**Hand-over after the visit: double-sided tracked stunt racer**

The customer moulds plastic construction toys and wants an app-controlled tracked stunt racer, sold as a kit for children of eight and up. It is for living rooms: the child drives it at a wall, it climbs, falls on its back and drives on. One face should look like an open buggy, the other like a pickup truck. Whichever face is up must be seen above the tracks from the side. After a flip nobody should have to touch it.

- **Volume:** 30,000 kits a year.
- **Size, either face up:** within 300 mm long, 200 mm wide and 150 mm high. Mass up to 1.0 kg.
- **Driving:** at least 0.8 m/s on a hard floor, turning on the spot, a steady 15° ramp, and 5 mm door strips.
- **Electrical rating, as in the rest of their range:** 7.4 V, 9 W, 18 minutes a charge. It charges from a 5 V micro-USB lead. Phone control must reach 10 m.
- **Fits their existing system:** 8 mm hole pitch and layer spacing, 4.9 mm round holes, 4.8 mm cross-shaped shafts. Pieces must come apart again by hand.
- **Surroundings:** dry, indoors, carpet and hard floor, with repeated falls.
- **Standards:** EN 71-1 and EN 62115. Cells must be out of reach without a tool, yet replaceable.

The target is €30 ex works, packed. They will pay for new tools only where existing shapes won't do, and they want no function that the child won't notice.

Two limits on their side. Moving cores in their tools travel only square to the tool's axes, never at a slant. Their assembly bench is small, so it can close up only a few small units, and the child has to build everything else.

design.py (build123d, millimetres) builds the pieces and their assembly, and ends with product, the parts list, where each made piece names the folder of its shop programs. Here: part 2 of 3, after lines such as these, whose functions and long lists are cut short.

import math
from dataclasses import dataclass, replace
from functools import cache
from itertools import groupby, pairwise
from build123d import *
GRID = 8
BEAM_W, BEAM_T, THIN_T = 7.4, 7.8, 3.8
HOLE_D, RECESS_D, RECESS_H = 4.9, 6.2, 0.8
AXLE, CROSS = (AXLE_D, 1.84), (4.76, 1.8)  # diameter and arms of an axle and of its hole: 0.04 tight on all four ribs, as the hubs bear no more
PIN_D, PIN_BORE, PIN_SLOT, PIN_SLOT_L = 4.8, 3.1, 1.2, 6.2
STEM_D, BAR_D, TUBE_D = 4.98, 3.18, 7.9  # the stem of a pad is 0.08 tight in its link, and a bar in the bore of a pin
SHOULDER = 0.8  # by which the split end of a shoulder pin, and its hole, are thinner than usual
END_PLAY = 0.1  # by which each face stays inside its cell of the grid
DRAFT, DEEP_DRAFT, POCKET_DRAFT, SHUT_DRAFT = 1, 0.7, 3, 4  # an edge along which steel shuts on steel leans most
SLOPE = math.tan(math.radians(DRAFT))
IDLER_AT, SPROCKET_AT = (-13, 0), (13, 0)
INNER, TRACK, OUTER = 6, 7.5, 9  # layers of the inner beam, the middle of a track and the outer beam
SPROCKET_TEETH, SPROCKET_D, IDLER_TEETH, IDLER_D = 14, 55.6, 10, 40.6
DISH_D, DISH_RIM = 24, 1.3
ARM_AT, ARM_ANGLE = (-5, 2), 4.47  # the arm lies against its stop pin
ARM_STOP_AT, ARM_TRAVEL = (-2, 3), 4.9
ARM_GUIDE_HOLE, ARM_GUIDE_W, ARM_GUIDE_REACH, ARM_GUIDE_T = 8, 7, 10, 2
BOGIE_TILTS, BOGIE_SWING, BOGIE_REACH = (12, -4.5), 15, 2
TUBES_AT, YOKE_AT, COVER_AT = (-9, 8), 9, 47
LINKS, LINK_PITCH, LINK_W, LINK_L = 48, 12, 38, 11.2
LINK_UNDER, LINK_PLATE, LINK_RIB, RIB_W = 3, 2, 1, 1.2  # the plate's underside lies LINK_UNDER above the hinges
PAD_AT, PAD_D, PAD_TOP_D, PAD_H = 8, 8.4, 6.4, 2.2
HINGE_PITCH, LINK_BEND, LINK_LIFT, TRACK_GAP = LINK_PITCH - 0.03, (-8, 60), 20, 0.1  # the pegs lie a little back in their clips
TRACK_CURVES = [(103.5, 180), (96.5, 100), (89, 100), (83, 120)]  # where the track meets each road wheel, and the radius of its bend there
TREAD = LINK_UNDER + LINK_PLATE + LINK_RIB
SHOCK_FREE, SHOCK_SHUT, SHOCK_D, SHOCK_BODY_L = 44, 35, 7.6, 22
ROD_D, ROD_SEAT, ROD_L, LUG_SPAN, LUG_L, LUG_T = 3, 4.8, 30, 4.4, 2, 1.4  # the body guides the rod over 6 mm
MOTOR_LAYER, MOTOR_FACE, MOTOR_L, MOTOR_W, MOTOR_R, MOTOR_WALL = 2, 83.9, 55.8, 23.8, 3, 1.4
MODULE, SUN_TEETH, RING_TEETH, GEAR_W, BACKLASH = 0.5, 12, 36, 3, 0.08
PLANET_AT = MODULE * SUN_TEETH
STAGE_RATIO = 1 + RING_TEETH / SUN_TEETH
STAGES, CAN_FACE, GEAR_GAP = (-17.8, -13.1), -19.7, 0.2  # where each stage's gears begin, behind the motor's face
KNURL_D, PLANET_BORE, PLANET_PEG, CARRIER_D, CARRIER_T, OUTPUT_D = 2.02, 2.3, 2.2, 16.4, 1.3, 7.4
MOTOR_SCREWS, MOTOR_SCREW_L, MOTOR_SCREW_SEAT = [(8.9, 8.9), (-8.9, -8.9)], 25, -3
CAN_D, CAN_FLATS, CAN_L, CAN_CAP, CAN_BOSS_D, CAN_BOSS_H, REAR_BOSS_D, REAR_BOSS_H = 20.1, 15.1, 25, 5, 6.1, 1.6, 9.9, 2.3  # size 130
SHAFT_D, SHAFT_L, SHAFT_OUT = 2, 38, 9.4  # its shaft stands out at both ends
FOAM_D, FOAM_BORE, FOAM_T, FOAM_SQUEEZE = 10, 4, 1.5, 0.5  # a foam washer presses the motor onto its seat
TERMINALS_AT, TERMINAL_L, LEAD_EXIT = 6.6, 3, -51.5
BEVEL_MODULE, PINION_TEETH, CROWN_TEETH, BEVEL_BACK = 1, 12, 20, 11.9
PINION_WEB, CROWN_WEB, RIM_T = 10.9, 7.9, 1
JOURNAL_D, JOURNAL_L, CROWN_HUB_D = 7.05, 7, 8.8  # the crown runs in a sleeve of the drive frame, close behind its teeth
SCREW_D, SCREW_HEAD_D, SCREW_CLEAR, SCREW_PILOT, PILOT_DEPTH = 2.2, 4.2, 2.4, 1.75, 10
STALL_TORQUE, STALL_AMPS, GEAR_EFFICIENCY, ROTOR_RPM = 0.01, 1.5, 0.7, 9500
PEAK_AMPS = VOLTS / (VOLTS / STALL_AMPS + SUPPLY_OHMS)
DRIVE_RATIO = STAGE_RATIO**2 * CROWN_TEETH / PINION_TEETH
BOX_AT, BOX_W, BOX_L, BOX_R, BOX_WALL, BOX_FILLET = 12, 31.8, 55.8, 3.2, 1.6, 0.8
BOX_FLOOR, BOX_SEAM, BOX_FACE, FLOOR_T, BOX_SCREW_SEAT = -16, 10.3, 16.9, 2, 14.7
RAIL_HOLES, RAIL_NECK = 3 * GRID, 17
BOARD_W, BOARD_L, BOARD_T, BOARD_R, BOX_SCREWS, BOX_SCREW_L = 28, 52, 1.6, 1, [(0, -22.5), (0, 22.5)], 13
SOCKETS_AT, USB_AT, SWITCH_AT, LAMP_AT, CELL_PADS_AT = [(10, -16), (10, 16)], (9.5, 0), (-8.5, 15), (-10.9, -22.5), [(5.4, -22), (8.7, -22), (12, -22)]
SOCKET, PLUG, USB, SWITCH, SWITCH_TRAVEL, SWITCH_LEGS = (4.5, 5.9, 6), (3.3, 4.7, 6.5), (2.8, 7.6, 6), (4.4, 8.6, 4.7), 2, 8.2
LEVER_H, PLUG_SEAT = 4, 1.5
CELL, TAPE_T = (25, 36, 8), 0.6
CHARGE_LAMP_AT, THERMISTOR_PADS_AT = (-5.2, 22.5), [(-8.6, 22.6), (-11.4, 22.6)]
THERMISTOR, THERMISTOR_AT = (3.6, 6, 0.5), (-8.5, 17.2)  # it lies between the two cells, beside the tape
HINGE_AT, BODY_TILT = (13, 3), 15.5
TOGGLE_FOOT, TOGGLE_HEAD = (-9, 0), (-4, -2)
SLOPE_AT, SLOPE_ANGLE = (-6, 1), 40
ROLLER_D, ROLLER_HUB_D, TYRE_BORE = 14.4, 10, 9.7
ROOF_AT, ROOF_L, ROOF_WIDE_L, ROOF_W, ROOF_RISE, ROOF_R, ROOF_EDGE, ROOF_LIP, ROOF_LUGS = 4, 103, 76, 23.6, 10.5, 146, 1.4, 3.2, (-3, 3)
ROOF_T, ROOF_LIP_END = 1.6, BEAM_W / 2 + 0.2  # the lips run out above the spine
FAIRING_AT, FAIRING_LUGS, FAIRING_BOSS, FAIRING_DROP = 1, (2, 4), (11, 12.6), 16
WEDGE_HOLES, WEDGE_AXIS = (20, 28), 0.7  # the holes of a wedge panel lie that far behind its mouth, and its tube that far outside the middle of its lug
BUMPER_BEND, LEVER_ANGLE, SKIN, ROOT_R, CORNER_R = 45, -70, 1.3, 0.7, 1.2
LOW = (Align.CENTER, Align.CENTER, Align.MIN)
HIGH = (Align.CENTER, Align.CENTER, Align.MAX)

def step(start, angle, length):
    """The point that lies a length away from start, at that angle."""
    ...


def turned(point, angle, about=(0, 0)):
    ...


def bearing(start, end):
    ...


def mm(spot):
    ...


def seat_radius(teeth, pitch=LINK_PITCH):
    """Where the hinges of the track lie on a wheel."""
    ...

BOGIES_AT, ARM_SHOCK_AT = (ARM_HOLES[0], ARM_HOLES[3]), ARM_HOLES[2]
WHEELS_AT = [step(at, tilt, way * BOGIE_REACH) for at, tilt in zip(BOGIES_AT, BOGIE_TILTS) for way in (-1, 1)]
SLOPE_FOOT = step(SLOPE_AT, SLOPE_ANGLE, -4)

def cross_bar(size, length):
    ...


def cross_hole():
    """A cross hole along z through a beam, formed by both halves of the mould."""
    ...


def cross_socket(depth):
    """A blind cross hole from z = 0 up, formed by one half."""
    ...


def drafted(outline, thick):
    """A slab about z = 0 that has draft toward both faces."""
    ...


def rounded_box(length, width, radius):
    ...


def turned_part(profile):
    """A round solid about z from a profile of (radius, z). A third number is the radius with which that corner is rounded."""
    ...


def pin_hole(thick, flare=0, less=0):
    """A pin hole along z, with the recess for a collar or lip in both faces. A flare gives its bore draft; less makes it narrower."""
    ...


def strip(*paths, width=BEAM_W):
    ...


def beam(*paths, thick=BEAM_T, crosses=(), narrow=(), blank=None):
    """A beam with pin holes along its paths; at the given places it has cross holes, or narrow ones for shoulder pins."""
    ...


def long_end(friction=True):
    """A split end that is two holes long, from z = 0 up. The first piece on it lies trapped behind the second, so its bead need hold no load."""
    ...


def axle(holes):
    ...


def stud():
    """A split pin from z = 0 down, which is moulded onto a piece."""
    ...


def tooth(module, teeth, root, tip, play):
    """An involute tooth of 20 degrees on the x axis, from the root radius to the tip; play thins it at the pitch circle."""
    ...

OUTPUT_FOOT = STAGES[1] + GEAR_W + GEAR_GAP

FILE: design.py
def make_motor_can():
    with BuildPart() as can:
        for top, length, less in ((0, CAN_L - CAN_CAP, 0), (CAN_CAP - CAN_L, CAN_CAP, 0.2)):
            with BuildSketch(Plane.XY.offset(top)):
                Circle((CAN_D - less) / 2)
                Rectangle(CAN_D, CAN_FLATS - less, mode=Mode.INTERSECT)
            extrude(amount=-length)
        fillet(can.edges().group_by(Axis.Z)[-1], 0.9)
        Cylinder(CAN_BOSS_D / 2, CAN_BOSS_H, align=LOW)
        with Locations((0, 0, -CAN_L)):
            Cylinder(REAR_BOSS_D / 2, REAR_BOSS_H, align=HIGH)
        Hole(SHAFT_D / 2 + 0.02)
        with Locations((TERMINALS_AT, 0, -CAN_L), (-TERMINALS_AT, 0, -CAN_L)):
            Box(0.4, 2, TERMINAL_L, align=HIGH)
    return can.part


def make_motor_shaft():
    with BuildPart() as shaft:
        with Locations((0, 0, SHAFT_OUT)):
            Cylinder(SHAFT_D / 2, SHAFT_L, align=HIGH)
        chamfer(shaft.edges().group_by(Axis.Z)[-1], 0.2)
        with Locations((0, 0, STAGES[0] - CAN_FACE)):  # knurled under the pinion
            Cylinder(KNURL_D / 2, GEAR_W, align=LOW)
    return shaft.part


def make_foam_washer():
    with BuildPart() as washer:
        Cylinder(FOAM_D / 2, FOAM_T, align=HIGH)
        Hole(FOAM_BORE / 2)
    return washer.part


def tapping_screw(length):
    r, head = SCREW_D / 2, SCREW_HEAD_D / 2
    with BuildPart() as screw:
        add(turned_part([(0, -length), (0.2, -length), (r, 1.76 - length), (r, 0), (head, 0), (head, 1.06), (1.4, 1.83), (0, 1.83)]))
        with BuildSketch(Plane.XY.offset(1.83)):
            Rectangle(2.2, 0.5)
            Rectangle(0.5, 2.2)
        extrude(amount=-1, mode=Mode.SUBTRACT)
    return screw.part


def make_motor_screw():
    return tapping_screw(MOTOR_SCREW_L)


def make_box_screw():
    return tapping_screw(BOX_SCREW_L)


def bevel_gear(teeth, mate, phase, web, front, hub=BEAM_W, journal=0):
    """A straight bevel gear about z. The apex of its cone is the origin; its teeth stand on a web that far below, and end at front."""
    cone = math.atan2(teeth, mate)
    slant, rim = BEVEL_MODULE * math.hypot(teeth, mate) / 2, BEVEL_MODULE * (teeth / 2 + 0.8)
    virtual = teeth / math.cos(cone)
    pitch = BEVEL_MODULE * virtual / 2
    section = tooth(BEVEL_MODULE, virtual, pitch - 1.15 * BEVEL_MODULE, pitch + 0.85 * BEVEL_MODULE, BACKLASH)
    root = math.tan(cone - math.atan2(1.15 * BEVEL_MODULE, slant))
    with BuildPart() as one:
        for size in (1.3, 0.55):
            with BuildSketch(Plane((0, 0, -size * slant / math.cos(cone)), (math.cos(cone), 0, math.sin(cone)), (-math.sin(cone), 0, math.cos(cone)))):
                add(section)
                scale(by=size, about=(0, 0, 0))
        loft(ruled=True)
    with BuildPart() as gear:
        add(turned_part([(0, -web), (web * root, -web), (front * root, -front), (0, -front)]))
        with PolarLocations(0, teeth, phase):
            add(one.part)
        with Locations((0, 0, -front)):
            Cone(rim, rim - (web - front) * SLOPE, web - front, align=HIGH, mode=Mode.INTERSECT)
        with Locations((0, 0, -web)):
            Cylinder(rim, RIM_T, align=HIGH)
        with Locations((0, 0, -BEVEL_BACK)):
            Cone(hub / 2 - 0.1, hub / 2, BEVEL_BACK - web, align=LOW)
            if journal:
                Cone(JOURNAL_D / 2 - 0.07, JOURNAL_D / 2, journal, align=HIGH)
                chamfer(gear.faces().sort_by(Axis.Z)[0].outer_wire().edges(), 0.3)
        with Locations((0, 0, -web - RIM_T / 2)):
            add(cross_hole(), mode=Mode.SUBTRACT)
    return gear.part


def make_bevel_pinion():
    return bevel_gear(PINION_TEETH, CROWN_TEETH, 0, PINION_WEB, 7.4)


def make_bevel_crown():
    return bevel_gear(CROWN_TEETH, PINION_TEETH, 180 / CROWN_TEETH, CROWN_WEB, 4.2, CROWN_HUB_D, JOURNAL_L)


# ---------------------------------------------------------------- Battery and receiver box

BOARD_Z = BOX_SEAM - BOARD_T
RAIL_FACE = BOX_L / 2 + GRID
TOWER_PILOT = BOARD_Z - BOX_SCREW_SEAT + BOX_SCREW_L + 1


def box_outline(inset=0):
    return rounded_box(BOX_W - 2 * inset, BOX_L - 2 * inset, BOX_R - inset)


def box_tray_outside():
    with BuildPart() as outside:
        with BuildSketch(Plane.XY.offset(BOX_SEAM)):
            add(box_outline())
        extrude(amount=BOX_FLOOR - BOX_SEAM, taper=DRAFT)
        with Locations(*[(x, y, BOX_FLOOR) for x, y in BOX_SCREWS]):  # cores the towers
            Cone(1.5, 1.25, BOARD_Z - TOWER_PILOT - BOX_WALL - BOX_FLOOR, align=LOW, mode=Mode.SUBTRACT)
    return outside.part


def rail_gaps():
    """The room behind the ends of the rails, in which the lips of the pins spring out."""
    lean = (BOX_SEAM - BEAM_W / 2) * math.tan(math.radians(DEEP_DRAFT))
    with BuildPart() as gaps:
        with BuildSketch(Plane.XY.offset(BOX_SEAM)):
            with GridLocations(RAIL_NECK + 2 * GRID, 0, 2, 1):
                Rectangle(2 * GRID, 2 * (RAIL_FACE - BEAM_T + RECESS_H - lean))
        extrude(amount=BOX_FLOOR - BOX_SEAM, taper=-DEEP_DRAFT)
    return gaps.part


def make_box_tray():
    floor = BOX_FLOOR + FLOOR_T
    with BuildPart() as room:
        with BuildSketch(Plane.XY.offset(BOX_SEAM)):
            add(box_outline(BOX_WALL))
        extrude(amount=floor - BOX_SEAM, taper=DRAFT)
        fillet(room.edges().group_by(Axis.Z)[0], BOX_FILLET)
        with Locations(*[(x, y, floor) for x, y in BOX_SCREWS]):  # towers carry the board, and take the screws
            Cone(3, 2.6, BOARD_Z - floor, align=LOW, mode=Mode.SUBTRACT)
        with BuildSketch(Plane.XY.offset(floor)):  # ribs support it at its long edges; webs tie the towers to the wall
            with GridLocations(BOX_W - 2 * BOX_WALL - 0.6, 16, 2, 2):
                Rectangle(2.4, 2)
            with GridLocations(0, BOX_L - 2 * BOX_WALL - 2, 1, 2):
                Rectangle(5.4, 4)
        extrude(amount=BOARD_Z - floor, taper=DRAFT, mode=Mode.SUBTRACT)
    with BuildPart() as rail:
        with BuildSketch(Plane.XZ.offset(BOX_L / 2 - BOX_R - 0.5)):
            SlotCenterToCenter(RAIL_HOLES, BEAM_W + 0.2)
        extrude(amount=GRID + BOX_R + 0.5, taper=DEEP_DRAFT)
        with Locations(Plane.XZ.offset(RAIL_FACE - BEAM_T / 2)):
            with GridLocations(RAIL_HOLES, 0, 2, 1):
                add(pin_hole(BEAM_T), mode=Mode.SUBTRACT)
            with GridLocations(GRID, 0, 2, 1):  # cores the neck
                Cone(HOLE_D / 2 - 0.15, HOLE_D / 2, BEAM_T, mode=Mode.SUBTRACT)
        mirror(about=Plane.XZ)
        add(rail_gaps(), mode=Mode.SUBTRACT)
    with BuildPart() as tray:
        add(box_tray_outside())
        add(rail.part)
        add(room.part, mode=Mode.SUBTRACT)
        with Locations(*[(x, y, BOARD_Z) for x, y in BOX_SCREWS]):
            Cylinder(SCREW_PILOT / 2, TOWER_PILOT, align=HIGH, mode=Mode.SUBTRACT)
    return tray.part


def screw_wells():
    with BuildPart() as wells:
        with Locations(*[(x, y, BOX_SCREW_SEAT) for x, y in BOX_SCREWS]):
            Cone(SCREW_HEAD_D / 2 + 0.15, SCREW_HEAD_D / 2 + 0.3, GRID, align=LOW)
    return wells.part


def box_lid_outside():
    with BuildPart() as outside:
        with BuildSketch(Plane.XY.offset(BOX_SEAM)):
            add(box_outline())
        extrude(amount=BOX_FACE - BOX_SEAM, taper=DRAFT)
        add(screw_wells(), mode=Mode.SUBTRACT)
    return outside.part


def make_box_lid():
    ceiling = BOX_FACE - BOX_WALL
    with BuildPart() as room:
        with BuildSketch(Plane.XY.offset(BOX_SEAM)):
            add(box_outline(BOX_WALL))
        extrude(amount=ceiling - BOX_SEAM, taper=DRAFT)
        fillet(room.edges().group_by(Axis.Z)[-1], BOX_FILLET)
    with BuildPart() as lid:
        add(box_lid_outside())
        add(room.part, mode=Mode.SUBTRACT)
        with BuildSketch(Plane.XY.offset(ceiling)):  # bosses clamp the board on the towers
            with Locations(*[(x, y + math.copysign(0.7, y)) for x, y in BOX_SCREWS]):
                RectangleRounded(6.8, 8.2, 2)
        extrude(amount=BOX_SEAM - ceiling, taper=DRAFT)
        add(screw_wells(), mode=Mode.SUBTRACT)
        with Locations(*BOX_SCREWS):
            Hole(SCREW_CLEAR / 2)
        with BuildSketch(Plane.XY.offset(ceiling)):
            with Locations(*SOCKETS_AT):
                RectangleRounded(SOCKET[0] + 0.4, SOCKET[1] + 0.4, 0.4)
            with Locations(USB_AT):
                RectangleRounded(7.4, 11.4, 1)  # the body of a micro USB plug
            with Locations(SWITCH_AT):
                RectangleRounded(2.6, 2.4 + SWITCH_TRAVEL, 0.3)
            with Locations(LAMP_AT, CHARGE_LAMP_AT):
                Circle(1)
        extrude(amount=BOX_WALL, mode=Mode.SUBTRACT)
    return lid.part


def make_board():
    with BuildPart() as board:
        with BuildSketch():
            RectangleRounded(BOARD_W, BOARD_L, BOARD_R)
            with Locations(*BOX_SCREWS):
                Circle(SCREW_CLEAR / 2, mode=Mode.SUBTRACT)
            with Locations(SWITCH_AT), GridLocations(0, SWITCH_LEGS, 1, 2):
                Circle(0.75, mode=Mode.SUBTRACT)
        extrude(amount=BOARD_T)
    return board.part


def make_cell():
    with BuildPart() as cell:
        Box(*CELL, align=LOW)
        fillet(cell.edges().filter_by(Axis.Y), 1.8)
    return cell.part


def make_foam_tape():
    with BuildPart() as tape:
        Box(18, 28, TAPE_T, align=LOW)
    return tape.part


def make_thermistor():
    with BuildPart() as film:
        Box(*THERMISTOR, align=LOW)
    return film.part


def make_motor_socket():  # JST PH, two poles
    with BuildPart() as socket:
        Box(*SOCKET, align=LOW)
        with Locations((0, 0, PLUG_SEAT)):
            Box(PLUG[0], PLUG[1], SOCKET[2], align=LOW, mode=Mode.SUBTRACT)
            with Locations((2, 0)):
                Box(2, 1.2, SOCKET[2], align=LOW, mode=Mode.SUBTRACT)  # keyway
    return socket.part


def make_motor_plug():
    with BuildPart() as plug:
        Box(*PLUG, align=LOW)
        with Locations((PLUG[0] / 2, 0)):
            Box(1, 1, PLUG[2], align=LOW)
    return plug.part


def make_usb_socket():  # USB micro B
    with BuildPart() as socket:
        Box(*USB, align=LOW)
        with Locations((0, 0, 2)):
            Box(1.85, 6.9, USB[2], align=LOW, mode=Mode.SUBTRACT)
            Box(0.6, 5, 3, align=LOW)
    return socket.part


def make_switch():
    with BuildPart() as switch:
        Box(*SWITCH, align=LOW)
        with Locations((0, 0, 2)):
            Box(2.1, 2 + SWITCH_TRAVEL, SWITCH[2], align=LOW, mode=Mode.SUBTRACT)
    return switch.part


def make_switch_lever():
    with BuildPart() as lever:
        with Locations((0, 0, 2)):
            Box(2, 2, SWITCH[2] + LEVER_H - 2, align=LOW)
    return lever.part


# ---------------------------------------------------------------- Body panels and trim

def mirrored(part, about):
    with BuildPart() as other:
        add(mirror(part, about, mode=Mode.PRIVATE))
    return other.part


def skin_section(curve, wall=0):
    """All that lies behind a skin. Its curve is a start (y, z), the angle at which it falls there, and tangent arcs of (radius, angle at the end).

    A wall moves the curve inward.
    """
    start, angle, arcs = curve
    here = start = step(start, 180 + angle, wall)
    far = -8 * GRID
    with BuildSketch() as section:
        with BuildLine():
            for radius, end in arcs:
                centre = step(here, 180 + angle, radius - wall)
                CenterArc(centre, radius - wall, angle, end - angle)
                here, angle = step(centre, end, radius - wall), end
            Polyline(here, (far, here[1]), (far, far), (start[0], far), start)
        make_face()
    return section.sketch


def under_skin(curve, wall=0):
    """That section, drawn out along x."""
    with BuildPart() as solid:
        with BuildSketch(Plane.YZ):
            add(skin_section(curve, wall))
        extrude(amount=15 * GRID, both=True)
    return solid.part


def level(y):
    """The plane in which a sketch of (x, z) lies at that height; its normal points down."""
    return Plane.XZ.offset(-y)


def covered_recess():
    """The recess at +z of a pin hole that lies under a skin. It is open downward."""
    with BuildPart() as recess:
        with BuildSketch(level(RECESS_D / 2)):
            with Locations((0, BEAM_T / 2 - RECESS_H)):
                Rectangle(RECESS_D - 0.4, RECESS_H + 0.2, align=(Align.CENTER, Align.MIN))
        extrude(amount=GRID, taper=-DRAFT)
        chamfer(recess.edges().filter_by(Axis.Z).group_by(Axis.Y)[-1], 1.5)
    return recess.part


@cache
def covered_hole():
    with BuildPart() as hole:
        add(pin_hole(BEAM_T))
        split(bisect_by=Plane.XY.offset(BEAM_T / 2 - RECESS_H), keep=Keep.BOTTOM)
        add(covered_recess())
    return hole.part


# The cockpit panel is drawn in the body's own places; z = 0 is the outer face of its rails
PANEL_OUTLINE = [(-91, -28), (-44.3, -28), (-44.3, -11.5), (-35.2, -11.5), (-35.2, 13), (-48, 13), (-51, 9.6), (-66.8, 7.8)]
PANEL_CURVE = (11.6, -4), 4, [(5.5, 55), (28, 78), (140, 89.5)]  # it rolls off the top rail, and bellies out to the base beam
PANEL_RAIL = [SLOPE_AT, (-4, 1), TOGGLE_HEAD, (-5, -2)]
PANEL_BRACE = [step(SLOPE_FOOT, 53, -1.8), SLOPE_FOOT, step(SLOPE_FOOT, 0, 3)]  # a bent rail that carries the foot of the sloping beam
PANEL_BOSS, PANEL_WALL, PANEL_POCKET, PANEL_DIMPLE = (-6, -0.7), (-37.2, -34), (4.8, 6), 4.4


def panel_outside():
    with BuildPart() as outside:
        with BuildSketch(Plane.XY.offset(-BEAM_T / 2)):
            Polygon(*PANEL_OUTLINE, align=None)
        extrude(amount=2 * GRID, taper=SHUT_DRAFT)
        add(under_skin(PANEL_CURVE), mode=Mode.INTERSECT)
        with Locations(mm(PANEL_RAIL[0])):  # a dimple round the pin, and a scoop round the rear hole
            Cone(BEAM_W / 2 - 0.3, PANEL_DIMPLE + 1, BEAM_T / 2, align=LOW, mode=Mode.SUBTRACT)
        with Locations(mm(PANEL_RAIL[1])):
            Cone(PANEL_DIMPLE, PANEL_DIMPLE + 2, GRID, align=LOW, mode=Mode.SUBTRACT)
    return outside.part


def panel_ribs():
    """The rails, the boss and the rear wall, as they hang from the skin. Their blind holes reach up to it."""
    foot, bend, end = PANEL_BRACE
    width = BEAM_W + 2 * (GRID + BEAM_T / 2) * SLOPE
    blind = [mm(spot) for spot in (foot, step(bend, bearing(bend, foot), 0.9), step(bend, 0, 1), step(bend, 0, 2), PANEL_BOSS)]
    with BuildPart() as ribs:
        with BuildSketch(Plane.XY.offset(GRID)):
            add(strip(PANEL_RAIL, PANEL_BRACE, (PANEL_BOSS, end), width=width))
            with Locations((sum(PANEL_WALL) / 2, -GRID / 4)):
                Rectangle(PANEL_WALL[1] - PANEL_WALL[0], 3 * GRID)
            offset(amount=CORNER_R)  # out and back, which rounds the inside corners
            offset(amount=-CORNER_R)
        extrude(amount=-GRID - BEAM_T, taper=DRAFT)
        with Locations(*[(x, y, -BEAM_T) for x, y in blind]):
            Cone(HOLE_D / 2, HOLE_D / 2 - 0.2, 2 * GRID, align=LOW, mode=Mode.SUBTRACT)
            Cylinder(RECESS_D / 2, RECESS_H, align=LOW, mode=Mode.SUBTRACT)
        with Locations((*mm(bend), -BEAM_T), (*mm(end), -BEAM_T)):
            add(cross_socket(GRID), mode=Mode.SUBTRACT)
            Cone(1.45, 1.2, 2 * GRID, align=LOW, mode=Mode.SUBTRACT)
    return ribs.part


def panel_room(rib):
    """The room under the skin, beside a rib whose root is rounded."""
    with BuildPart() as room:
        add(under_skin(PANEL_CURVE, SKIN))
        add(rib, mode=Mode.SUBTRACT)
        fillet([edge for edge in room.edges(Select.NEW) if edge.bounding_box().min.Z > 1], ROOT_R)
    return room.part


def make_left_panel():
    ribs, (front, corner, toggle, end) = panel_ribs(), PANEL_RAIL
    rail, brace = ribs.solids()
    with BuildPart() as room:
        add(panel_room(rail))
        add(panel_room(brace), mode=Mode.INTERSECT)
        with Locations((*mm(front), -SKIN)):  # the wall behind the dimple
            Cone(BEAM_W / 2 - 0.2, PANEL_DIMPLE + 3.4, 6, align=LOW, mode=Mode.SUBTRACT)
    with BuildPart() as hollows:
        with BuildSketch():
            with Locations(*[mm(step(corner, -90, k)) for k in (1, 2)]):
                RectangleRounded(*PANEL_POCKET, CORNER_R)
        extrude(amount=(SKIN - BEAM_T) / 2, taper=POCKET_DRAFT)
        fillet(hollows.edges().group_by(Axis.Z)[0], ROOT_R)
        mirror(about=Plane.XY.offset(-BEAM_T / 2))
    with BuildPart() as panel:
        add(panel_outside())
        add(room.part, mode=Mode.SUBTRACT)
        add(split(ribs, Plane.XY.offset(-BEAM_T / 2), Keep.BOTTOM, mode=Mode.PRIVATE))
        with BuildSketch(Plane.XY.offset(-BEAM_T / 2)):  # the outer half of the rails that lie beside the skin
            add(strip([corner, toggle, end], width=BEAM_W - 0.1))
            with Locations(mm(front)):
                Circle(BEAM_W / 2 - 0.05)
        extrude(amount=BEAM_T / 2, taper=DRAFT)
        with Locations(*[(*mm(spot), -BEAM_T / 2) for spot in (front, corner, end)]):
            add(pin_hole(BEAM_T), mode=Mode.SUBTRACT)
        with Locations((*mm(toggle), -BEAM_T / 2)):
            add(pin_hole(BEAM_T, less=SHOULDER), mode=Mode.SUBTRACT)
        with Locations((*mm(step(front, 0, 1)), -BEAM_T)):  # cores the top rail
            Cone(HOLE_D / 2, HOLE_D / 2 - 0.1, 5, align=LOW, mode=Mode.SUBTRACT)
        add(hollows.part, mode=Mode.SUBTRACT)  # and these the upright, from both faces
    return panel.part


def make_right_panel():
    return mirrored(make_left_panel(), Plane.XY)


# The upper fairing runs along x from the seam to its tip; y is up from the spine's holes, z = 0 lies on the spine
FAIRING_CURVE, FAIRING_GAP, FAIRING_HEM = ((4.4, 5.2), 0, [(8, 67), (48, 85)]), 3.9, -14
FAIRING_PLANE = Plane((0, 7, 7), (1, 0, 0), (0, 1, 1))  # its outline is drawn square to the skin
FAIRING_OUTLINE = [(0.1, -24), (11, -24), (11, -16.8), (23, -14.7), (32, -8.4), (43, -1.6), (43, 4), (0.1, 4)]
REAR_FAIRING_OUTLINE = [(0.1, -24), (18, -24), (24, -19.4), (47, -14.5), (47, 4), (0.1, 4)]
SCOOP, SCOOP_Z, SCOOP_FLOOR, SCOOP_SLOT, COLLAR, COLLAR_FOOT = (4.6, 2.2), 14.6, -5.6, (3.6, 0.8), (4.9, 2.5), -9.5
HEM_HOLE_X, HEM_HOLE_D = 3.6, 3.4


def oval(size, start, end, lean):
    """An oval about the scoop's middle, from one height to another, that widens by that angle on its way."""
    grown = abs(end - start) * math.tan(math.radians(lean))
    with BuildPart() as solid:
        for y, more in ((start, 0), (end, grown)):
            with BuildSketch(level(y)):
                with Locations((FAIRING_BOSS[0], SCOOP_Z)):
                    Ellipse(size[0] + more, size[1] + more)
        loft(ruled=True)
    return solid.part


def fairing_scoop():
    return oval(SCOOP, SCOOP_FLOOR, GRID, POCKET_DRAFT)


def fairing_notch():
    """Under the collar of the scoop the skin leaves the boss free."""
    return oval([half + 0.3 for half in COLLAR], COLLAR_FOOT, -FAIRING_DROP - 1, SHUT_DRAFT)


def fairing(rear):
    """A curved skin, with two lugs under its top and an upright boss under its scoop."""
    (x, z), top, outside = FAIRING_BOSS, FAIRING_CURVE[0][0], under_skin(FAIRING_CURVE)
    lugs_at, upright = [GRID * k for k in FAIRING_LUGS], Location((x, -FAIRING_DROP, z), (-90, 0, 0))
    last = lugs_at[-1] + BEAM_W / 2 - 1
    boss = lambda height: turned_part([(0, 0), (BEAM_W / 2 - 0.1, 0), (BEAM_W / 2 - 0.1 + height * SLOPE, height), (0, height)])
    with BuildPart() as hanging:
        with BuildSketch(level(top + 1)):
            with Locations(*[(at, BEAM_T / 2) for at in lugs_at]):
                Rectangle(BEAM_W + 0.2, BEAM_T + 0.1)
        extrude(amount=top + 1 + BEAM_W / 2, taper=DRAFT)
        fillet(hanging.edges().filter_by(Axis.Z).group_by(Axis.Y)[0], 3.4)
        add(oval([half + SKIN for half in SCOOP], COLLAR_FOOT, top, DRAFT))  # the wall behind the scoop
        with Locations(upright):
            add(boss(FAIRING_DROP + top))
        add(outside, mode=Mode.INTERSECT)
    with BuildPart() as panel:
        with BuildSketch(FAIRING_PLANE):
            Polygon(*(REAR_FAIRING_OUTLINE if rear else FAIRING_OUTLINE), align=None)
        extrude(amount=-1.5 * GRID, taper=DRAFT)
        with BuildSketch(level(FAIRING_HEM)):  # beyond the last lug, the tip stands off the spine
            Polygon((0, END_PLAY), (last, END_PLAY), (last, FAIRING_GAP), (7 * GRID, FAIRING_GAP), (7 * GRID, 3 * GRID), (0, 3 * GRID), align=None)
        extrude(amount=-3 * GRID, mode=Mode.INTERSECT)
        add(outside, mode=Mode.INTERSECT)
        add([under_skin(FAIRING_CURVE, SKIN), fairing_notch()], mode=Mode.SUBTRACT)
        with Locations((HEM_HOLE_X, FAIRING_HEM, SCOOP_Z)):
            Cylinder(HEM_HOLE_D / 2, GRID, mode=Mode.SUBTRACT)
        add(hanging.part)
        add(oval(COLLAR, SCOOP_FLOOR, COLLAR_FOOT, POCKET_DRAFT))
        with Locations(upright):
            add(boss(FAIRING_DROP + COLLAR_FOOT + 1))
            Cone(HOLE_D / 2 + 0.1, HOLE_D / 2 - 0.05, FAIRING_DROP + SCOOP_FLOOR - SKIN, align=LOW, mode=Mode.SUBTRACT)
        add(fairing_scoop(), mode=Mode.SUBTRACT)
        with Locations((x, SCOOP_FLOOR - SKIN / 2, z + SCOOP_SLOT[1] / 2)):
            Box(SCOOP_SLOT[0], SKIN + 0.2, SCOOP_SLOT[1], mode=Mode.SUBTRACT)
        with Locations(*[(at, 0, BEAM_T / 2) for at in lugs_at]):
            add(covered_hole(), mode=Mode.SUBTRACT)
    return panel.part


def make_fairing_a():
    return fairing(rear=False)


def make_fairing_b():
    return mirrored(make_fairing_a(), Plane.YZ)


def make_rear_fairing_a():
    return fairing(rear=True)


def make_rear_fairing_b():
    return mirrored(make_rear_fairing_a(), Plane.YZ)


def roof_vault(lower, width=2 * ROOF_W, edge=0):
    """All that lies under the roof's arch, which is lowered by that much; z = 0 is the level of the spine's holes."""
    with BuildPart() as vault:
        with Locations((0, 0, ROOF_RISE - ROOF_R)):
            Cylinder(ROOF_R - lower, width, rotation=(90, 0, 0))
        if edge:
            fillet(vault.edges().filter_by(GeomType.CIRCLE), edge)
        Box(2 * ROOF_L, 3 * ROOF_W, 4 * GRID, mode=Mode.INTERSECT)
    return vault.part


def roof_outside():
    with BuildPart() as vents:
        with BuildSketch():
            with Locations((-30, 0), (-24, 0), (-18, 0)):
                RectangleRounded(3, 11, 0.6)
        extrude(amount=2 * GRID)
        add(roof_vault(0.6), mode=Mode.SUBTRACT)
    with BuildPart() as outside:
        with BuildSketch(Plane.XY.offset(-2)):
            RectangleRounded(ROOF_WIDE_L, ROOF_W, 1)
            SlotOverall(ROOF_L, BEAM_T)
        extrude(amount=2 * GRID, taper=DRAFT)
        add(roof_vault(0, ROOF_W + 0.1, ROOF_EDGE), mode=Mode.INTERSECT)
        add(vents.part, mode=Mode.SUBTRACT)
    return outside.part


def make_roof():
    with BuildPart() as room:
        add(roof_vault(ROOF_T))
        with Locations((0, 0, ROOF_LIP_END)):
            lips = Box(ROOF_L, ROOF_W + 2, 2 * GRID, align=LOW, mode=Mode.PRIVATE)
            between = Box(ROOF_L, ROOF_W - 2 * SKIN - 0.3, 2 * GRID, align=LOW, mode=Mode.PRIVATE)
        add(lips - between - roof_vault(ROOF_LIP), mode=Mode.SUBTRACT)  # a lip along each side
    with BuildPart() as lugs:
        with BuildSketch(Plane.XY.offset(ROOF_RISE)):
            with Locations(*[(GRID * k, 0) for k in ROOF_LUGS]):
                Rectangle(BEAM_W + 0.4, BEAM_T + 0.1)
        extrude(amount=-ROOF_RISE - BEAM_W / 2, taper=DRAFT)
        fillet(lugs.edges().filter_by(Axis.Y).group_by(Axis.Z)[0], 3)
        add(roof_vault(1), mode=Mode.INTERSECT)
    with BuildPart() as roof:
        add(roof_outside())
        add(room.part, mode=Mode.SUBTRACT)
        add(lugs.part)
        with Locations(*[Location((GRID * k, 0, 0), (90, 0, 0)) for k in ROOF_LUGS]):
            add(pin_hole(BEAM_T), mode=Mode.SUBTRACT)
        with Locations((ROOF_L / 2 - 5, 0), (5 - ROOF_L / 2, 0)):
            Hole(1.6)
    return roof.part


# The wedge panel serves as tail and as the truck's fairing. It is drawn back along -x from the mouth of its socket; y is up from its holes, and z points outward
WEDGE_CURVES = {0: ((4.6, 0.5), 0, [(14, 35), (6.8, 82)]), -40: ((4.5, 0.5), 0, [(7, 35), (7, 86)])}
WEDGE_OUTLINE = [(-0.1, -0.7), (-0.1, 13), (-29, 13), (-37.6, 0.8), (-37.6, -0.7)]
WEDGE_HEM, WEDGE_RISE, WEDGE_TUBE_L, WEDGE_CORE = -2.3, 5, 17, (2.6, 15.5)  # the skin's lower edge rises toward the tip by that angle
WEDGE_WEB = WEDGE_AXIS + BEAM_W / 2 + 0.1


def wedge_form(wall=0):
    with BuildPart() as form:
        for x, curve in WEDGE_CURVES.items():
            with BuildSketch(Plane.YZ.offset(x)):
                add(skin_section(curve, wall))
        loft(ruled=True)
    return form.part


def wedge_outside():
    with BuildPart() as outside:
        with BuildSketch(level(WEDGE_HEM - 0.1)):
            Polygon(*WEDGE_OUTLINE, align=None)
        extrude(amount=-GRID, taper=SHUT_DRAFT)
        add(wedge_form(), mode=Mode.INTERSECT)
    return outside.part

def make_wedge_a():
    middle, length, wall = -sum(WEDGE_HOLES) / 2, GRID + BEAM_W, -SKIN - 0.4
    start, end = middle - length / 2, middle + length / 2
    with BuildPart() as lug:  # round below, and square where it meets the skin
        with BuildSketch():
            with Locations((middle, 0)):
                SlotOverall(length, BEAM_W)
                Rectangle(length, BEAM_W / 2, align=(Align.CENTER, Align.MIN))
        extrude(amount=BEAM_T, both=True)
        with Locations(Location((middle, 0, 0), (90, 0, 0))):
            add(drafted(rounded_box(length - 0.02, BEAM_T, 0.2), BEAM_T), mode=Mode.INTERSECT)
    with BuildPart() as room:
        add(wedge_form(SKIN))
        with BuildSketch(level(0)):  # a web joins tube and lug to the skin, and a wall closes the wide end
            Polygon((start, -GRID), (1, -GRID), (1, 2 * GRID), (wall, 2 * GRID), (wall, WEDGE_WEB), (end + 0.3, WEDGE_WEB), (end + 0.3, BEAM_T / 2), (start, BEAM_T / 2), align=None)
        extrude(amount=-GRID, taper=-DRAFT, mode=Mode.SUBTRACT)
    with BuildPart() as wedge:
        add(wedge_outside())
        add(room.part, mode=Mode.SUBTRACT)
        with BuildSketch(Plane.XY.offset(WEDGE_WEB + 0.2)):
            Polygon((1, WEDGE_HEM), step((1, WEDGE_HEM), 180 - WEDGE_RISE, 6 * GRID), (-6 * GRID, -GRID), (1, -GRID), align=None)
        extrude(amount=2 * GRID, mode=Mode.SUBTRACT)
        add(lug.part)
        with Locations(Pos(0, 0, WEDGE_AXIS) * Location(Plane.YZ)):
            Cylinder(BEAM_W / 2 - 0.05, WEDGE_TUBE_L, align=HIGH)
            add(cross_bar(CROSS, 2 * GRID), mode=Mode.SUBTRACT)
            Cone(WEDGE_CORE[0] / 2 - 0.2, WEDGE_CORE[0] / 2, WEDGE_CORE[1], align=HIGH, mode=Mode.SUBTRACT)
        with Locations(*[(-behind, 0) for behind in WEDGE_HOLES]):
            add(covered_hole(), mode=Mode.SUBTRACT)
    return wedge.part


def make_wedge_b():
    return mirrored(make_wedge_a(), Plane.XY)


EXHAUST_L, EXHAUST_BORE = 18, 4


def make_exhaust():
    with BuildPart() as pipe:
        add(axle(2))
        split(bisect_by=Plane.XY, keep=Keep.BOTTOM)
        collars = [(4.5, 0, 0.7), (4.6, 2.6, 0.5), (4, 3), (4, 4.4), (4.6, 4.8, 0.5), (4.6, 7, 0.8), (3.4, 7.6, 0.6)]
        add(turned_part([(0, 0), *collars, (3.4, EXHAUST_L, 0.7), (EXHAUST_BORE / 2 + 0.25, EXHAUST_L), (EXHAUST_BORE / 2, 1.6), (0, 1.6)]))
    return pipe.part


def make_roof_slat():
    with BuildSketch() as outline:
        add(strip([(0, 0), (7, 0)]))
        for start, end in ((5, 37), (41, 59)):  # flat caps, with a notch between them
            with Locations((start, 0)):
                Rectangle(end - start, 5.3, align=(Align.MIN, Align.MIN))
    return beam([(0, 0), (7, 0)], blank=drafted(outline.sketch, BEAM_T))


def make_roller_hub():
    with BuildSketch() as outline:
        Circle(ROLLER_HUB_D / 2 + 0.05)
    with BuildPart() as hub:
        add(drafted(outline.sketch, BEAM_T))
        add(pin_hole(BEAM_T), mode=Mode.SUBTRACT)
    return hub.part


def make_roller_tyre():
    with BuildPart() as tyre:
        Cylinder(ROLLER_D / 2, BEAM_W)
        fillet(tyre.edges().filter_by(GeomType.CIRCLE), 1)
        Hole(TYRE_BORE / 2)
    return tyre.part


LENS_D, LENS_H, LENS_DISH = 7.6, 3, (5.2, 0.6)


def make_lens():
    dish, deep = LENS_DISH[0] / 2, LENS_DISH[1]
    with BuildPart() as lens:
        add(turned_part([(0, 0), (LENS_D / 2, 0), (LENS_D / 2, LENS_H, 0.4), (dish, LENS_H), (dish - deep, LENS_H - deep), (0, LENS_H - deep)]))
        add(stud())
    return lens.part


TIP_L, TIP_CORE = 7.4, 5


def make_tip():
    with BuildPart() as tip:
        Cylinder(3.5, TIP_L, align=LOW)
        fillet(tip.edges().group_by(Axis.Z)[-1], 3.2)
        Cone(PIN_BORE / 2, PIN_BORE / 2 - 0.2, TIP_CORE, align=LOW, mode=Mode.SUBTRACT)
        add(long_end(), rotation=(0, 180, 0))
    return tip.part


MIRROR_STEM, MIRROR_HEAD, MIRROR_FLARE, MIRROR_HOLES = (-3.6, 3.6), (3.8, 6.6, 14), 4, (2.4, 4.2)


def make_mirror():
    (foot, neck), (thick, wide, tall), (hole, pitch) = MIRROR_STEM, MIRROR_HEAD, MIRROR_HOLES
    with BuildPart() as wing:
        with BuildSketch(Plane.YZ) as outline:  # the head flares out of its stem
            Polygon((0, neck), (BAR_D / 2 + 0.4, neck), (wide / 2, neck + MIRROR_FLARE), (wide / 2, neck + tall), (0, neck + tall), align=None)
            mirror(about=Plane.YZ)
            fillet(outline.vertices().filter_by_position(Axis.Y, neck + 1, neck + tall + 1), 2.4)
        extrude(amount=thick / 2, both=True)
        fillet(wing.faces().sort_by(Axis.X)[0].edges() + wing.faces().sort_by(Axis.X)[-1].edges(), 1)
        with Locations(Plane.YZ * Pos(0, neck + (tall + MIRROR_FLARE) / 2 - 0.6)), GridLocations(0, pitch, 1, 2):
            Cylinder(hole / 2, thick, mode=Mode.SUBTRACT)
        with Locations((0, 0, foot)):
            Cylinder(BAR_D / 2, neck - foot + 1.6, align=LOW)
        chamfer(wing.edges().group_by(Axis.Z)[0], 0.3)
    return wing.part


BALL_AT, BALL_CORE = 5.6, 2


def make_ball_lever():
    with BuildPart() as lever:
        add(axle(2))
        split(bisect_by=Plane.XY, keep=Keep.BOTTOM)
        add(turned_part([(0, 0), (2.4, 0), (2.4, 0.9), (1.7, 1.3), (1.7, 4), (0, 4)]))
        with Locations((0, 0, BALL_AT)):
            Sphere(2.95)
            Cylinder(BALL_CORE / 2, GRID, rotation=(0, 90, 0), mode=Mode.SUBTRACT)
    return lever.part


HORNS_AT = 9.6


def make_handlebar():
    with BuildPart() as bar:
        with BuildSketch(Plane.XY.offset(HORNS_AT)):
            RectangleRounded(7.2, 6.8, 1.6)
        extrude(amount=-HORNS_AT, taper=DRAFT)
        with BuildSketch(Plane.XY.offset(HORNS_AT)):
            RectangleRounded(7.2, 6.8, 1.6)
        extrude(amount=1.8)
        chamfer(bar.edges().group_by(Axis.Z)[-1], 0.3)
        with BuildLine(Plane.XY.offset(HORNS_AT)) as path:
            FilletPolyline((-GRID, 4), (-GRID, -1.5), (GRID, -1.5), (GRID, 4), radius=3)
        with BuildSketch(Plane(path.line @ 0, z_dir=path.line % 0)):
            Circle(1.4)
        sweep(path=path.line)
        with Locations((-GRID, 4.6, HORNS_AT), (GRID, 4.6, HORNS_AT)):
            Sphere(1.8)
        add(cross_socket(GRID), mode=Mode.SUBTRACT)
    return bar.part


# ---------------------------------------------------------------- The track's path

TOOTH = 360 / SPROCKET_TEETH
FIRST_SEAT = -2 * TOOTH  # the notch of the sprocket in which the first hinge lies


def track_outline(start, slack):
    """The line of the hinges, from that angle on the sprocket forward over the top. The slack lifts it off the last upper wheel."""
    sprocket, idler = ((mm(at), seat_radius(teeth, HINGE_PITCH)) for at, teeth in ((SPROCKET_AT, SPROCKET_TEETH), (IDLER_AT, IDLER_TEETH)))
    reach = DISH_D / 2 - LINK_UNDER + TRACK_GAP
    bends = [(step(mm(wheel), lean, reach - math.sqrt(r**2 - (HINGE_PITCH / 2) ** 2)), r) for wheel, (lean, r) in zip(WHEELS_AT, TRACK_CURVES)]
    last, radius = bends[-1]
    circles = [sprocket, (step(last, 90, slack), radius), *bends[-2::-1], idler, *(((x, -z), r) for (x, z), r in bends), sprocket]
    leaves = [(bearing(a, b) - math.degrees(math.acos((ra - rb) / math.dist(a, b)))) % 360 for (a, ra), (b, rb) in pairwise(circles)]
    outline = []
    for (centre, r), (on, off) in zip(circles, pairwise([start, *leaves, start + 360 + TOOTH])):
        parts = math.ceil(off - on)
        outline += [step(centre, on + (off - on) * k / parts, r) for k in range(parts + 1)]
    return outline


def hinges_on(outline):
    hinges = outline[:1]
    for a, b in pairwise(outline):
        while math.dist(hinges[-1], b) > HINGE_PITCH:
            along, aside = turned((hinges[-1][0] - a[0], hinges[-1][1] - a[1]), -bearing(a, b))
            hinges.append(step(a, bearing(a, b), along + math.sqrt(HINGE_PITCH**2 - aside**2)))
    return hinges[:LINKS + 1]


@cache
def track_pose(angle):
    """With the sprocket turned so far: the hinges of the closed track, and the bend at each."""
    least, most = 0, 2
    for _ in range(20):
        slack = (least + most) / 2
        hinges = hinges_on(track_outline(FIRST_SEAT + angle, slack))
        least, most = (slack, most) if bearing(mm(SPROCKET_AT), hinges[-1]) > FIRST_SEAT + angle else (least, slack)
    courses = [FIRST_SEAT + angle + 90 - TOOTH / 2, *(bearing(a, b) for a, b in pairwise(hinges))]
    return hinges, [(b - a + 180) % 360 - 180 for a, b in pairwise(courses)]


HINGES, BENDS = track_pose(0)
IDLER_TURN = bearing(mm(IDLER_AT), min(HINGES))
LINKS_AT = [(((a[0] + b[0]) / 2, (a[1] + b[1]) / 2), bearing(b, a)) for a, b in pairwise(HINGES)]
(FLOOR_X, FLOOR_Z), FLOOR_SLOPE = min(LINKS_AT, key=lambda link: math.dist(link[0], (0, -GRID * WHEELS_AT[1][1])))
STAND = Rot(0, FLOOR_SLOPE - 180, 0)  # it stands on the straight between the two bogies
CHASSIS = Pos(0, 0, TREAD + PAD_H - (STAND * Pos(FLOOR_X, 0, FLOOR_Z)).position.Z) * STAND
PIVOT = Pos(GRID * HINGE_AT[0], 0, GRID * HINGE_AT[1])
BODY = CHASSIS * PIVOT * Rot(0, BODY_TILT, 0) * PIVOT.inverse()


# ---------------------------------------------------------------- Building instructions

@dataclass(frozen=True)
class Copy:
    name: str
    piece: str
    place: Location
    body: str
    layer: float


COPIES, JOINS, JOINTS, STOPS, LOOPS, COUPLES, SPRINGS, DRIVES, CABLES = [], [], [], [], [], [], [], [], []
SIDES = {-1: "left", 1: "right"}
X, Y, Z = Vector(1, 0, 0), Vector(0, 1, 0), Vector(0, 0, 1)
ALONG_X = Location(Plane.YZ)  # a piece's z along the vehicle


def point(place, *local):
    return [round(v, 4) for v in (place * Pos(*local) if local else place).position]


def way(place, direction):
    return [round(v, 6) + 0 for v in (place * Pos(direction)).position - place.position]


def heading(angle):
    """A direction in the side view."""
    return X * math.cos(math.radians(angle)) + Z * math.sin(math.radians(angle))


def across(spot, layer, turn=0, flip=False):
    """A place in a layer. The piece's holes run across the vehicle, its z to the left or, flipped, to the right."""
    return Pos(GRID * spot[0], GRID * layer, GRID * spot[1]) * Rot(90, 0, 0) * Rot(0, 0, turn) * Rot(180 * flip, 0, 0)


class Rig:
    """Puts pieces on one moving body, in the coordinates of base."""

    def __init__(self, body, base=CHASSIS):
        self.body, self.base = body, base

    def put(self, piece, place, layer=0):
        COPIES.append(Copy(f"{piece}-{sum(c.piece == piece for c in COPIES) + 1}", piece, self.base * place, self.body, layer))
        return COPIES[-1]

    def lay(self, piece, spot, layer, turn=0, flip=False):
        return self.put(piece, across(spot, layer, turn, flip), layer)

    def pin(self, piece, spot, *held, turn=0):
        """A pin through pieces in neighbouring layers. Its collar lies between the first two."""
        first, last = held[0].layer, held[-1].layer
        pin = self.put(piece, across(spot, (first + last) / 2, turn, last > first), (first + held[1].layer) / 2)
        for other in held:
            join(pin, other, "press" if piece == "Axle pin" and other is held[-1] else "snap")
        return pin

    def axle(self, piece, spot, layer, *held, turn=0, flip=False):
        axle = self.lay(piece, spot, layer, turn, flip)
        for other in held:
            join(axle, other, "press")
        return axle

    def joint(self, name, kind, at, axis, **more):
        """A new body that moves on this one."""
        JOINTS.append({"name": name, "type": kind, "on": self.body, "moves": name, "at": point(self.base * at), "axis": way(self.base, axis), **more})
        return Rig(name, self.base)

    def step(self, copies, direction, travel=30, **more):
        names = [c if isinstance(c, str) else c.name for c in (copies if isinstance(copies, list) else [copies])]
        return {"put": names, "from": way(self.base, direction), "travel": travel, **more}

    def stack(self, copies):
        """Steps that build layer on layer, from the middle outward."""
        rank = lambda c: (abs(c.layer), c.layer)
        return [self.step(list(same), Y if layer > 0 else -Y) for (_, layer), same in groupby(sorted(copies, key=rank), rank)]


def join(a, b, kind):
    JOINS.append([a.name, b.name, kind])


def couple(follows, drive, follower, driver, **more):
    COUPLES.append({"follows": follows.body, "drive": drive.body, "between": [follower.name, driver.name], **more})


def cable(d, finish, *through):
    CABLES.append({"d": d, "finish": finish, "through": [["frame", point(base, *at), way(base, course)] for base, at, course in through]})


def in_layer(copy, layer):
    """The same copy, seen as the part of it that lies in another layer."""
    return replace(copy, layer=layer)


def first(copy):
    return {"put": [copy.name]}


def group(name, *steps):
    return {"group": name, "steps": list(steps)}


frame, SPIN = Rig("frame"), -Y  # a positive turn drives forward
# The body changes over only while the vehicle is off this floor: when it drops on its back from a flip, or is turned over and pressed down by hand.
# Its weight alone doesn't do it, as the same springs must hold the body up against bumps
body = Rig(frame.joint("body tilt", "hinge", PIVOT, Y, range=[-BODY_TILT, 0], lifted=True).body, BODY)


def build_shock(name, carrier, foot, head, layer, head_body, colour, coil):
    """A shock absorber whose rod turns on the carrier at foot, and whose body is pinned to head_body at head."""
    angle, length = bearing(foot, head), GRID * math.dist(foot, head)
    eye_place, head_place = across(foot, layer, angle), across(head, layer, angle + 180)
    line = heading(angle)
    swing = carrier.joint(f"{name} swing", "hinge", eye_place, Y)
    stroke = swing.joint(f"{name} stroke", "slide", head_place, line, range=[round(SHOCK_SHUT - length, 2), round(SHOCK_FREE - length, 2)])
    rod, barrel = swing.put("Shock rod", eye_place, layer), stroke.put(f"Shock body {colour}", head_place, layer)
    coil = swing.put(coil, eye_place * Pos(ROD_SEAT, 0, 0) * ALONG_X, layer)
    LOOPS.append({"between": [stroke.body, head_body], "at": point(CHASSIS * head_place), "axis": way(CHASSIS, Y)})
    SPRINGS.append({"copy": coil.name, "from": [swing.body, point(coil.place)], "to": [stroke.body, point(barrel.place, SHOCK_BODY_L, 0, 0)]})
    quarter = {"at": point(barrel.place), "axis": way(CHASSIS, line), "angle": 90}
    return rod, barrel, coil, group(name, first(rod), frame.step(coil, line), frame.step(barrel, line, 12, turn=quarter))


def build_motor(s, drive, crown):
    """One gear motor, with the bevel pinion that it turns."""
    side, base = SIDES[s], CHASSIS * Pos(MOTOR_FACE, s * GRID * MOTOR_LAYER, 0) * ALONG_X
    case, at = Rig("frame", base), lambda z: Pos(0, 0, z)
    nose, ring = case.put("Motor nose", at(-BEAM_T / 2)), case.put("Ring gear", at(CAN_FACE))
    cover, can = case.put("Motor cover", at(CAN_FACE)), case.put("Motor can", at(CAN_FACE))
    foam = case.put("Foam washer", at(CAN_FACE - CAN_L - REAR_BOSS_H))
    join(foam, can, "glue")
    screws = [case.put("Motor screw", Pos(x, y, MOTOR_SCREW_SEAT)) for x, y in MOTOR_SCREWS]
    output, middle, rotor = (case.joint(f"{side} {name}", "hinge", at(0), Z) for name in ("output", "carrier", "rotor"))
    shaft, pinion = rotor.put("Motor shaft", at(CAN_FACE)), rotor.put("Motor pinion", at(STAGES[0]))
    carriers = [middle.put("First carrier", at(STAGES[0] + GEAR_W + GEAR_GAP)), output.put("Output carrier", at(OUTPUT_FOOT))]
    axle = output.put("Axle 3", at(GRID / 2 + GEAR_GAP))
    bevel = output.put("Bevel pinion", at(GRID * SPROCKET_AT[0] - MOTOR_FACE))
    for a, b in ((shaft, pinion), (axle, carriers[1]), (axle, bevel)):
        join(a, b, "press")
    couple(output, drive, bevel, crown, ratio=-s * CROWN_TEETH / PINION_TEETH)
    planets = [[], []]
    for stage, carrier, sun, sun_copy in ((1, output, middle, carriers[0]), (0, middle, rotor, pinion)):
        for k in range(3):
            place = Pos(*step((0, 0), 120 * k, PLANET_AT), STAGES[stage]) * Rot(0, 0, 180 / SUN_TEETH)
            planet = carrier.joint(f"{side} planet {stage + 1}{'abc'[k]}", "hinge", place, Z)
            planets[stage].append(planet.put("Planet", place))
            couple(planet, carrier, planets[stage][-1], ring, ratio=-RING_TEETH / SUN_TEETH, planet=True)
        couple(sun, carrier, sun_copy, planets[stage][0], ratio=STAGE_RATIO, planet=True)
    stalled = STALL_TORQUE * DRIVE_RATIO * GEAR_EFFICIENCY  # the motor bears a quarter of that for good, and the supply sags at the peak
    DRIVES.append({"joint": drive.body, "by": [can.name, shaft.name], "rated": round(stalled / 4, 3), "peak": round(stalled * PEAK_AMPS / STALL_AMPS, 3), "speed": round(6 * ROTOR_RPM / DRIVE_RATIO)})
    # The pinion is pressed on while the shaft's rear end stands on an anvil, before the foam washer and the cover shut it in
    steps = group(f"{side} motor", {"put": [can.name, shaft.name]}, case.step(ring, Z), case.step(pinion, Z), case.step(foam, -Z, 10), case.step(cover, -Z, 40),
                  case.step(planets[0], Z), case.step(carriers[0], Z), case.step(planets[1], Z), case.step(carriers[1], Z), case.step(nose, Z), case.step(screws, Z))
    return base, nose, axle, bevel, steps


def build_box():
    box = Rig("frame", CHASSIS * Pos(BOX_AT, 0, 0) * Rot(180, 0, 0))
    tray, lid, board = box.put("Box tray", Pos()), box.put("Box lid", Pos()), box.put("Board", Pos(0, 0, BOARD_Z))
    steps, below, z = [first(tray)], tray, BOX_FLOOR + FLOOR_T
    between = z + TAPE_T + CELL[2]
    for piece, thick in 2 * [("Foam tape", TAPE_T), ("Cell", CELL[2])]:
        above = box.put(piece, Pos(0, 0, z))
        join(above, below, "glue")
        steps.append(box.step(above, Z))
        below, z = above, z + thick
        if z == between:
            sensor = box.put("Thermistor", Pos(*THERMISTOR_AT, z))
            join(sensor, below, "glue")
            steps.append(box.step(sensor, Z))
    sockets = [box.put("Motor socket", Pos(x, y, BOX_SEAM)) for x, y in SOCKETS_AT]
    usb, switch = box.put("USB socket", Pos(*USB_AT, BOX_SEAM)), box.put("Switch", Pos(*SWITCH_AT, BOX_SEAM))
    on = Pos(SWITCH_AT[0], SWITCH_AT[1] + SWITCH_TRAVEL / 2, BOX_SEAM)
    lever = box.joint("power switch", "slide", on, Y, range=[-SWITCH_TRAVEL, 0]).put("Switch lever", on)
    for part in (*sockets, usb, switch):
        join(part, board, "solder")
    screws = [box.put("Box screw", Pos(x, y, BOX_SCREW_SEAT)) for x, y in BOX_SCREWS]
    plugs = [box.put("Motor plug", Pos(x, y, BOX_SEAM + PLUG_SEAT)) for x, y in SOCKETS_AT]
    for plug, socket in zip(plugs, sockets):
        join(plug, socket, "press")
    steps += [group("board", first(board), box.step([*sockets, usb], Z), box.step([switch, lever], Z)), box.step("@board", Z), box.step(lid, Z), box.step(screws, Z)]
    for level, pad, aside, colour in ((1, 0, 0, "red"), (1, 1, -0.5, "white"), (0, 1, 0.5, "white"), (0, 2, 0, "black")):
        (x, y), z = CELL_PADS_AT[pad], BOX_FLOOR + FLOOR_T + TAPE_T + (TAPE_T + CELL[2]) * level + CELL[2] / 2
        cable(0.8, f"{colour} rubber", (box.base, (x + aside - 1, -CELL[1] / 2, z), -Y), (box.base, (x + aside, y, BOARD_Z), Z))
    for aside, pad in zip((0.9, -0.9), THERMISTOR_PADS_AT):
        end = THERMISTOR_AT[0] + aside, THERMISTOR_AT[1] + THERMISTOR[1] / 2, between + THERMISTOR[2] / 2
        cable(0.5, "yellow rubber", (box.base, end, Y), (box.base, (*pad, BOARD_Z), Z))
    return box, tray, lid, plugs, group("box", *steps)


def build_bogie(s, arm, up, name, at, tilt):
    """One bogie on an arm. It is built on its three axles and pushed into the arm from inside; what lies outside the arm goes on after."""
    out, here = s > 0, lambda spot: (spot[0], up * spot[1])
    bogie = arm.joint(f"{name} bogie", "hinge", across(here(at), s * TRACK), Y * up, range=[-BOGIE_SWING, BOGIE_SWING])
    joint = JOINTS[-1]
    inner, outer = (bogie.lay("Bogie beam", here(at), s * (TRACK + k), up * tilt) for k in (-1.25, 1.25))
    ring = bogie.lay("Ring black", here(at), s * (INNER + 1))
    pivot = bogie.axle("Head axle 3", here(at), s * TRACK, inner, outer, turn=up * tilt, flip=not out)
    steps, tubes, white, ends = [first(inner), frame.step(pivot, -Y * s), frame.step(ring, Y * s)], [], [], []
    for reach, number in ((-BOGIE_REACH, 1), (BOGIE_REACH, 2)):
        spot = here(step(at, tilt, reach))
        road = bogie.joint(f"{name} wheel {number}", "hinge", across(spot, s * TRACK), SPIN)
        dishes = [road.lay("Dish black", spot, s * (TRACK - 1.75), 0, not out), road.lay("Dish white", spot, s * (TRACK + 1.75), 0, out)]
        bushes = [road.lay("Half bush", spot, s * (TRACK + k)) for k in (-2.25, 2.25)]
        axle = road.axle("Axle 5", spot, s * TRACK, *dishes, *bushes)
        steps += [group(road.body, first(axle), frame.step(dishes[0], -Y * s, 15), frame.step(bushes[0], -Y * s, 10)), frame.step(f"@{road.body}", -Y * s, 40)]
        tubes.append(road.lay("Tube black", spot, s * TRACK))
        white.append(dishes[1])
        ends.append(bushes[1])
    inside = group(bogie.body, *steps, frame.step(tubes, Y * s))
    return joint, [inside, frame.step(f"@{bogie.body}", -Y * s, 45), *(frame.step(each, Y * s) for each in (outer, white, ends))]


def build_side(s, drive):
    """One side frame with its idler, arms, bogies and road wheels. Each piece goes onto a pin or an axle that is there before it."""
    side, out = SIDES[s], s > 0
    lay = lambda piece, spot, layer, *more: frame.lay(piece, spot, s * layer, *more)
    outside, inside = (lambda *copies: frame.step(list(copies), Y * s)), (lambda *copies: frame.step(list(copies), -Y * s))
    inner, inner_back = lay("Beam 15 black", IDLER_AT, INNER), lay("Beam 13 black", (2, 0), INNER)
    outer, outer_back = lay("Beam 15 black", IDLER_AT, OUTER), lay("Beam 12 black", (2, 0), OUTER)
    tee, plate = lay("Tee", (ARM_AT[0], 0), INNER + 1), lay("Side frame", (0, 0), INNER + 1, 90)
    splice, bumps = lay("Beam 5 black", (-2, 0), OUTER - 1), [lay("Beam 3 black", (3, -1), layer, 90) for layer in (INNER + 1, OUTER - 1)]
    ring, rung = lay("Ring black", (0, 0), INNER + 1), lay("Beam 3 black", (1, -1), INNER + 1, 90)
    tubes = [lay("Tube grey", (x, 0), TRACK) for x in TUBES_AT]
    rail = lay("Beam 8 black", (-1, 0), INNER - 1)  # splices the inner beams, and carries the battery box
    rail_pins = [frame.pin("Pin black", (x, 0), rail, held) for x, held in ((-1, inner), (1, inner), (2, inner_back), (6, inner_back))]
    anchor = frame.put("Long pin grey", across(TOGGLE_FOOT, s * INNER, 0, not out), s * (INNER + 0.5))
    for held in (inner, tubes[0]):
        join(anchor, held, "snap")
    inner_pins = [frame.pin("Pin black", (x, 0), inner, held) for x, held in ((-5, tee), (-3, tee), (-2, plate))]
    inner_pins += [frame.pin("Long pin black", (0, 0), inner, ring, splice), frame.pin("Pin black", (3, 0), inner_back, bumps[0]),
                   frame.pin("Pin blue", (TUBES_AT[1], 0), inner_back, in_layer(tubes[1], s * (INNER + 1)))]
    braces, brace_pins, rung_pins = [], [], []
    for z, piece in ((-1, "Beam 7 black"), (1, "Beam 8 black")):  # these brace the joint of the inner beams
        braces.append(lay(piece, (-2, z), INNER))
        brace_pins += [frame.pin("Long pin blue", (3, z), braces[-1], *bumps), frame.pin("Pin grey", (-2, z), braces[-1], plate), frame.pin("Pin black", (2, z), braces[-1], plate)]
        rung_pins.append(frame.pin("Pin blue", (1, z), braces[-1], rung))
    middle_pins = [frame.pin("Long pin black", (2, 0), plate, splice, outer_back)]
    outer_pins = [frame.pin("Pin grey", (x, 0), a, b) for x, a, b in ((-1, splice, outer), (1, splice, outer), (3, bumps[1], outer_back))]
    outer_pins += [frame.pin("Pin black", (x, 0), in_layer(tube, s * (OUTER - 1)), held) for x, tube, held in zip(TUBES_AT, tubes, (outer, outer_back))]

    idler = frame.joint(f"idler {1 + out}", "hinge", across(IDLER_AT, s * TRACK), SPIN)
    wheel = idler.lay("Idler", IDLER_AT, s * TRACK, IDLER_TURN)
    bushes = [idler.lay("Half bush", IDLER_AT, s * (TRACK + k), IDLER_TURN) for k in (-0.75, 0.75)]
    idler_axle = idler.axle("Axle 4", IDLER_AT, s * TRACK, wheel, *bushes, turn=IDLER_TURN)

    arms, guides, bogie_steps = {}, [], []
    for up, level, other in ((1, "upper", "lower"), (-1, "lower", "upper")):
        here = lambda spot: (spot[0], up * spot[1])
        # The two arms share the stroke of one shock absorber: each has its whole range while the other lies at its stop
        arm = frame.joint(f"{side} {level} arm", "hinge", across(here(ARM_AT), s * (OUTER - 1)), Y * up, range=[0, ARM_TRAVEL], after={f"{side} {other} arm": 0})
        bar = arm.lay("Arm", here(ARM_AT), s * (OUTER - 1), up * ARM_ANGLE, up < 0)
        guides.append(arm.lay("Arm guide", here(step(ARM_AT, ARM_ANGLE, ARM_GUIDE_HOLE)), s * TRACK, up * ARM_ANGLE, not out))
        join(guides[-1], bar, "snap")
        stop = frame.lay("Axle pin", here(ARM_STOP_AT), s * TRACK, up * ARM_ANGLE, out)
        join(stop, plate, "snap")
        middle_pins += [frame.pin("Pin blue", here(ARM_AT), tee, bar), stop]
        STOPS.extend({"joint": arm.body, "at": at, "between": [bar.name, met.name]} for at, met in ((0, stop), (ARM_TRAVEL, bumps[1])))
        arms[up] = arm, bar
        for at, tilt, end in zip(BOGIES_AT, BOGIE_TILTS, ("front", "rear")):  # the front bogie stands over the arm's pivot: it rocks, and only the rear one is sprung
            joint, steps = build_bogie(s, arm, up, f"{side} {level} {end}", at, tilt)
            bogie_steps += steps
            if end == "rear":
                joint["after"] = {arm.body: ARM_TRAVEL, f"{side} {other} arm": 0, f"{side} {level} front bogie": -ARM_TRAVEL}

    foot = (ARM_SHOCK_AT[0], -ARM_SHOCK_AT[1])
    *_, shock = build_shock(f"{side} arm shock", arms[-1][0], foot, ARM_SHOCK_AT, s * (INNER + 1), arms[1][0].body, "black", "Arm spring")
    sprung = [shock, {"put": [f"@{shock['group']}"]}]
    for up, spot in ((-1, foot), (1, ARM_SHOCK_AT)):
        arm, bar = arms[up]
        shoulder = arm.lay("Shoulder pin 2", spot, s * TRACK, 0, not out)
        join(shoulder, bar, "snap")
        sprung += [inside(shoulder), outside(bar)]

    yoke = frame.put("Yoke", Pos(GRID * YOKE_AT, s * GRID * TRACK, 0) * ALONG_X)
    heads = [lay("Head pin", (x, 0), layer, 0, flip) for x, layer, flip in ((-2, OUTER - 0.5, out), (YOKE_AT, OUTER + 0.5, out), (YOKE_AT, INNER - 0.5, not out))]
    for head, *pieces in zip(heads, (outer, yoke, yoke), (splice, outer_back, inner_back)):
        for held in pieces:
            join(head, held, "snap")
    covers = [frame.put("Side cover", across((k * COVER_AT / GRID, 0), s * (OUTER + 0.5), 90 + 90 * k, out)) for k in (-1, 1)]
    for cover, held in zip(covers, (outer, outer_back)):
        join(cover, held, "snap")

    steps = [first(rail), outside(*rail_pins), outside(inner, inner_back), outside(anchor, *inner_pins), outside(tee, plate, bumps[0], ring, *tubes),
             inside(*brace_pins), inside(*braces), outside(*rung_pins), outside(rung), outside(*middle_pins), outside(splice, bumps[1]),
             group(f"{side} arms", *sprung), outside(f"@{side} arms"), inside(*guides), *bogie_steps,
             group(idler.body, first(idler_axle), outside(wheel), inside(bushes[0]), outside(bushes[1])), outside(f"@{idler.body}"),
             outside(*outer_pins), outside(outer, outer_back), frame.step(yoke, X, 55), outside(*heads[:2], *covers), inside(heads[2])]
    return dict(steps=group(f"{side} side", *steps), inner=inner_back, rail=rail, anchor=anchor, idler=idler, idler_wheel=wheel)


def track_hinge(s, k):
    return f"track hinge {LINKS * (s > 0) + k + 1}"
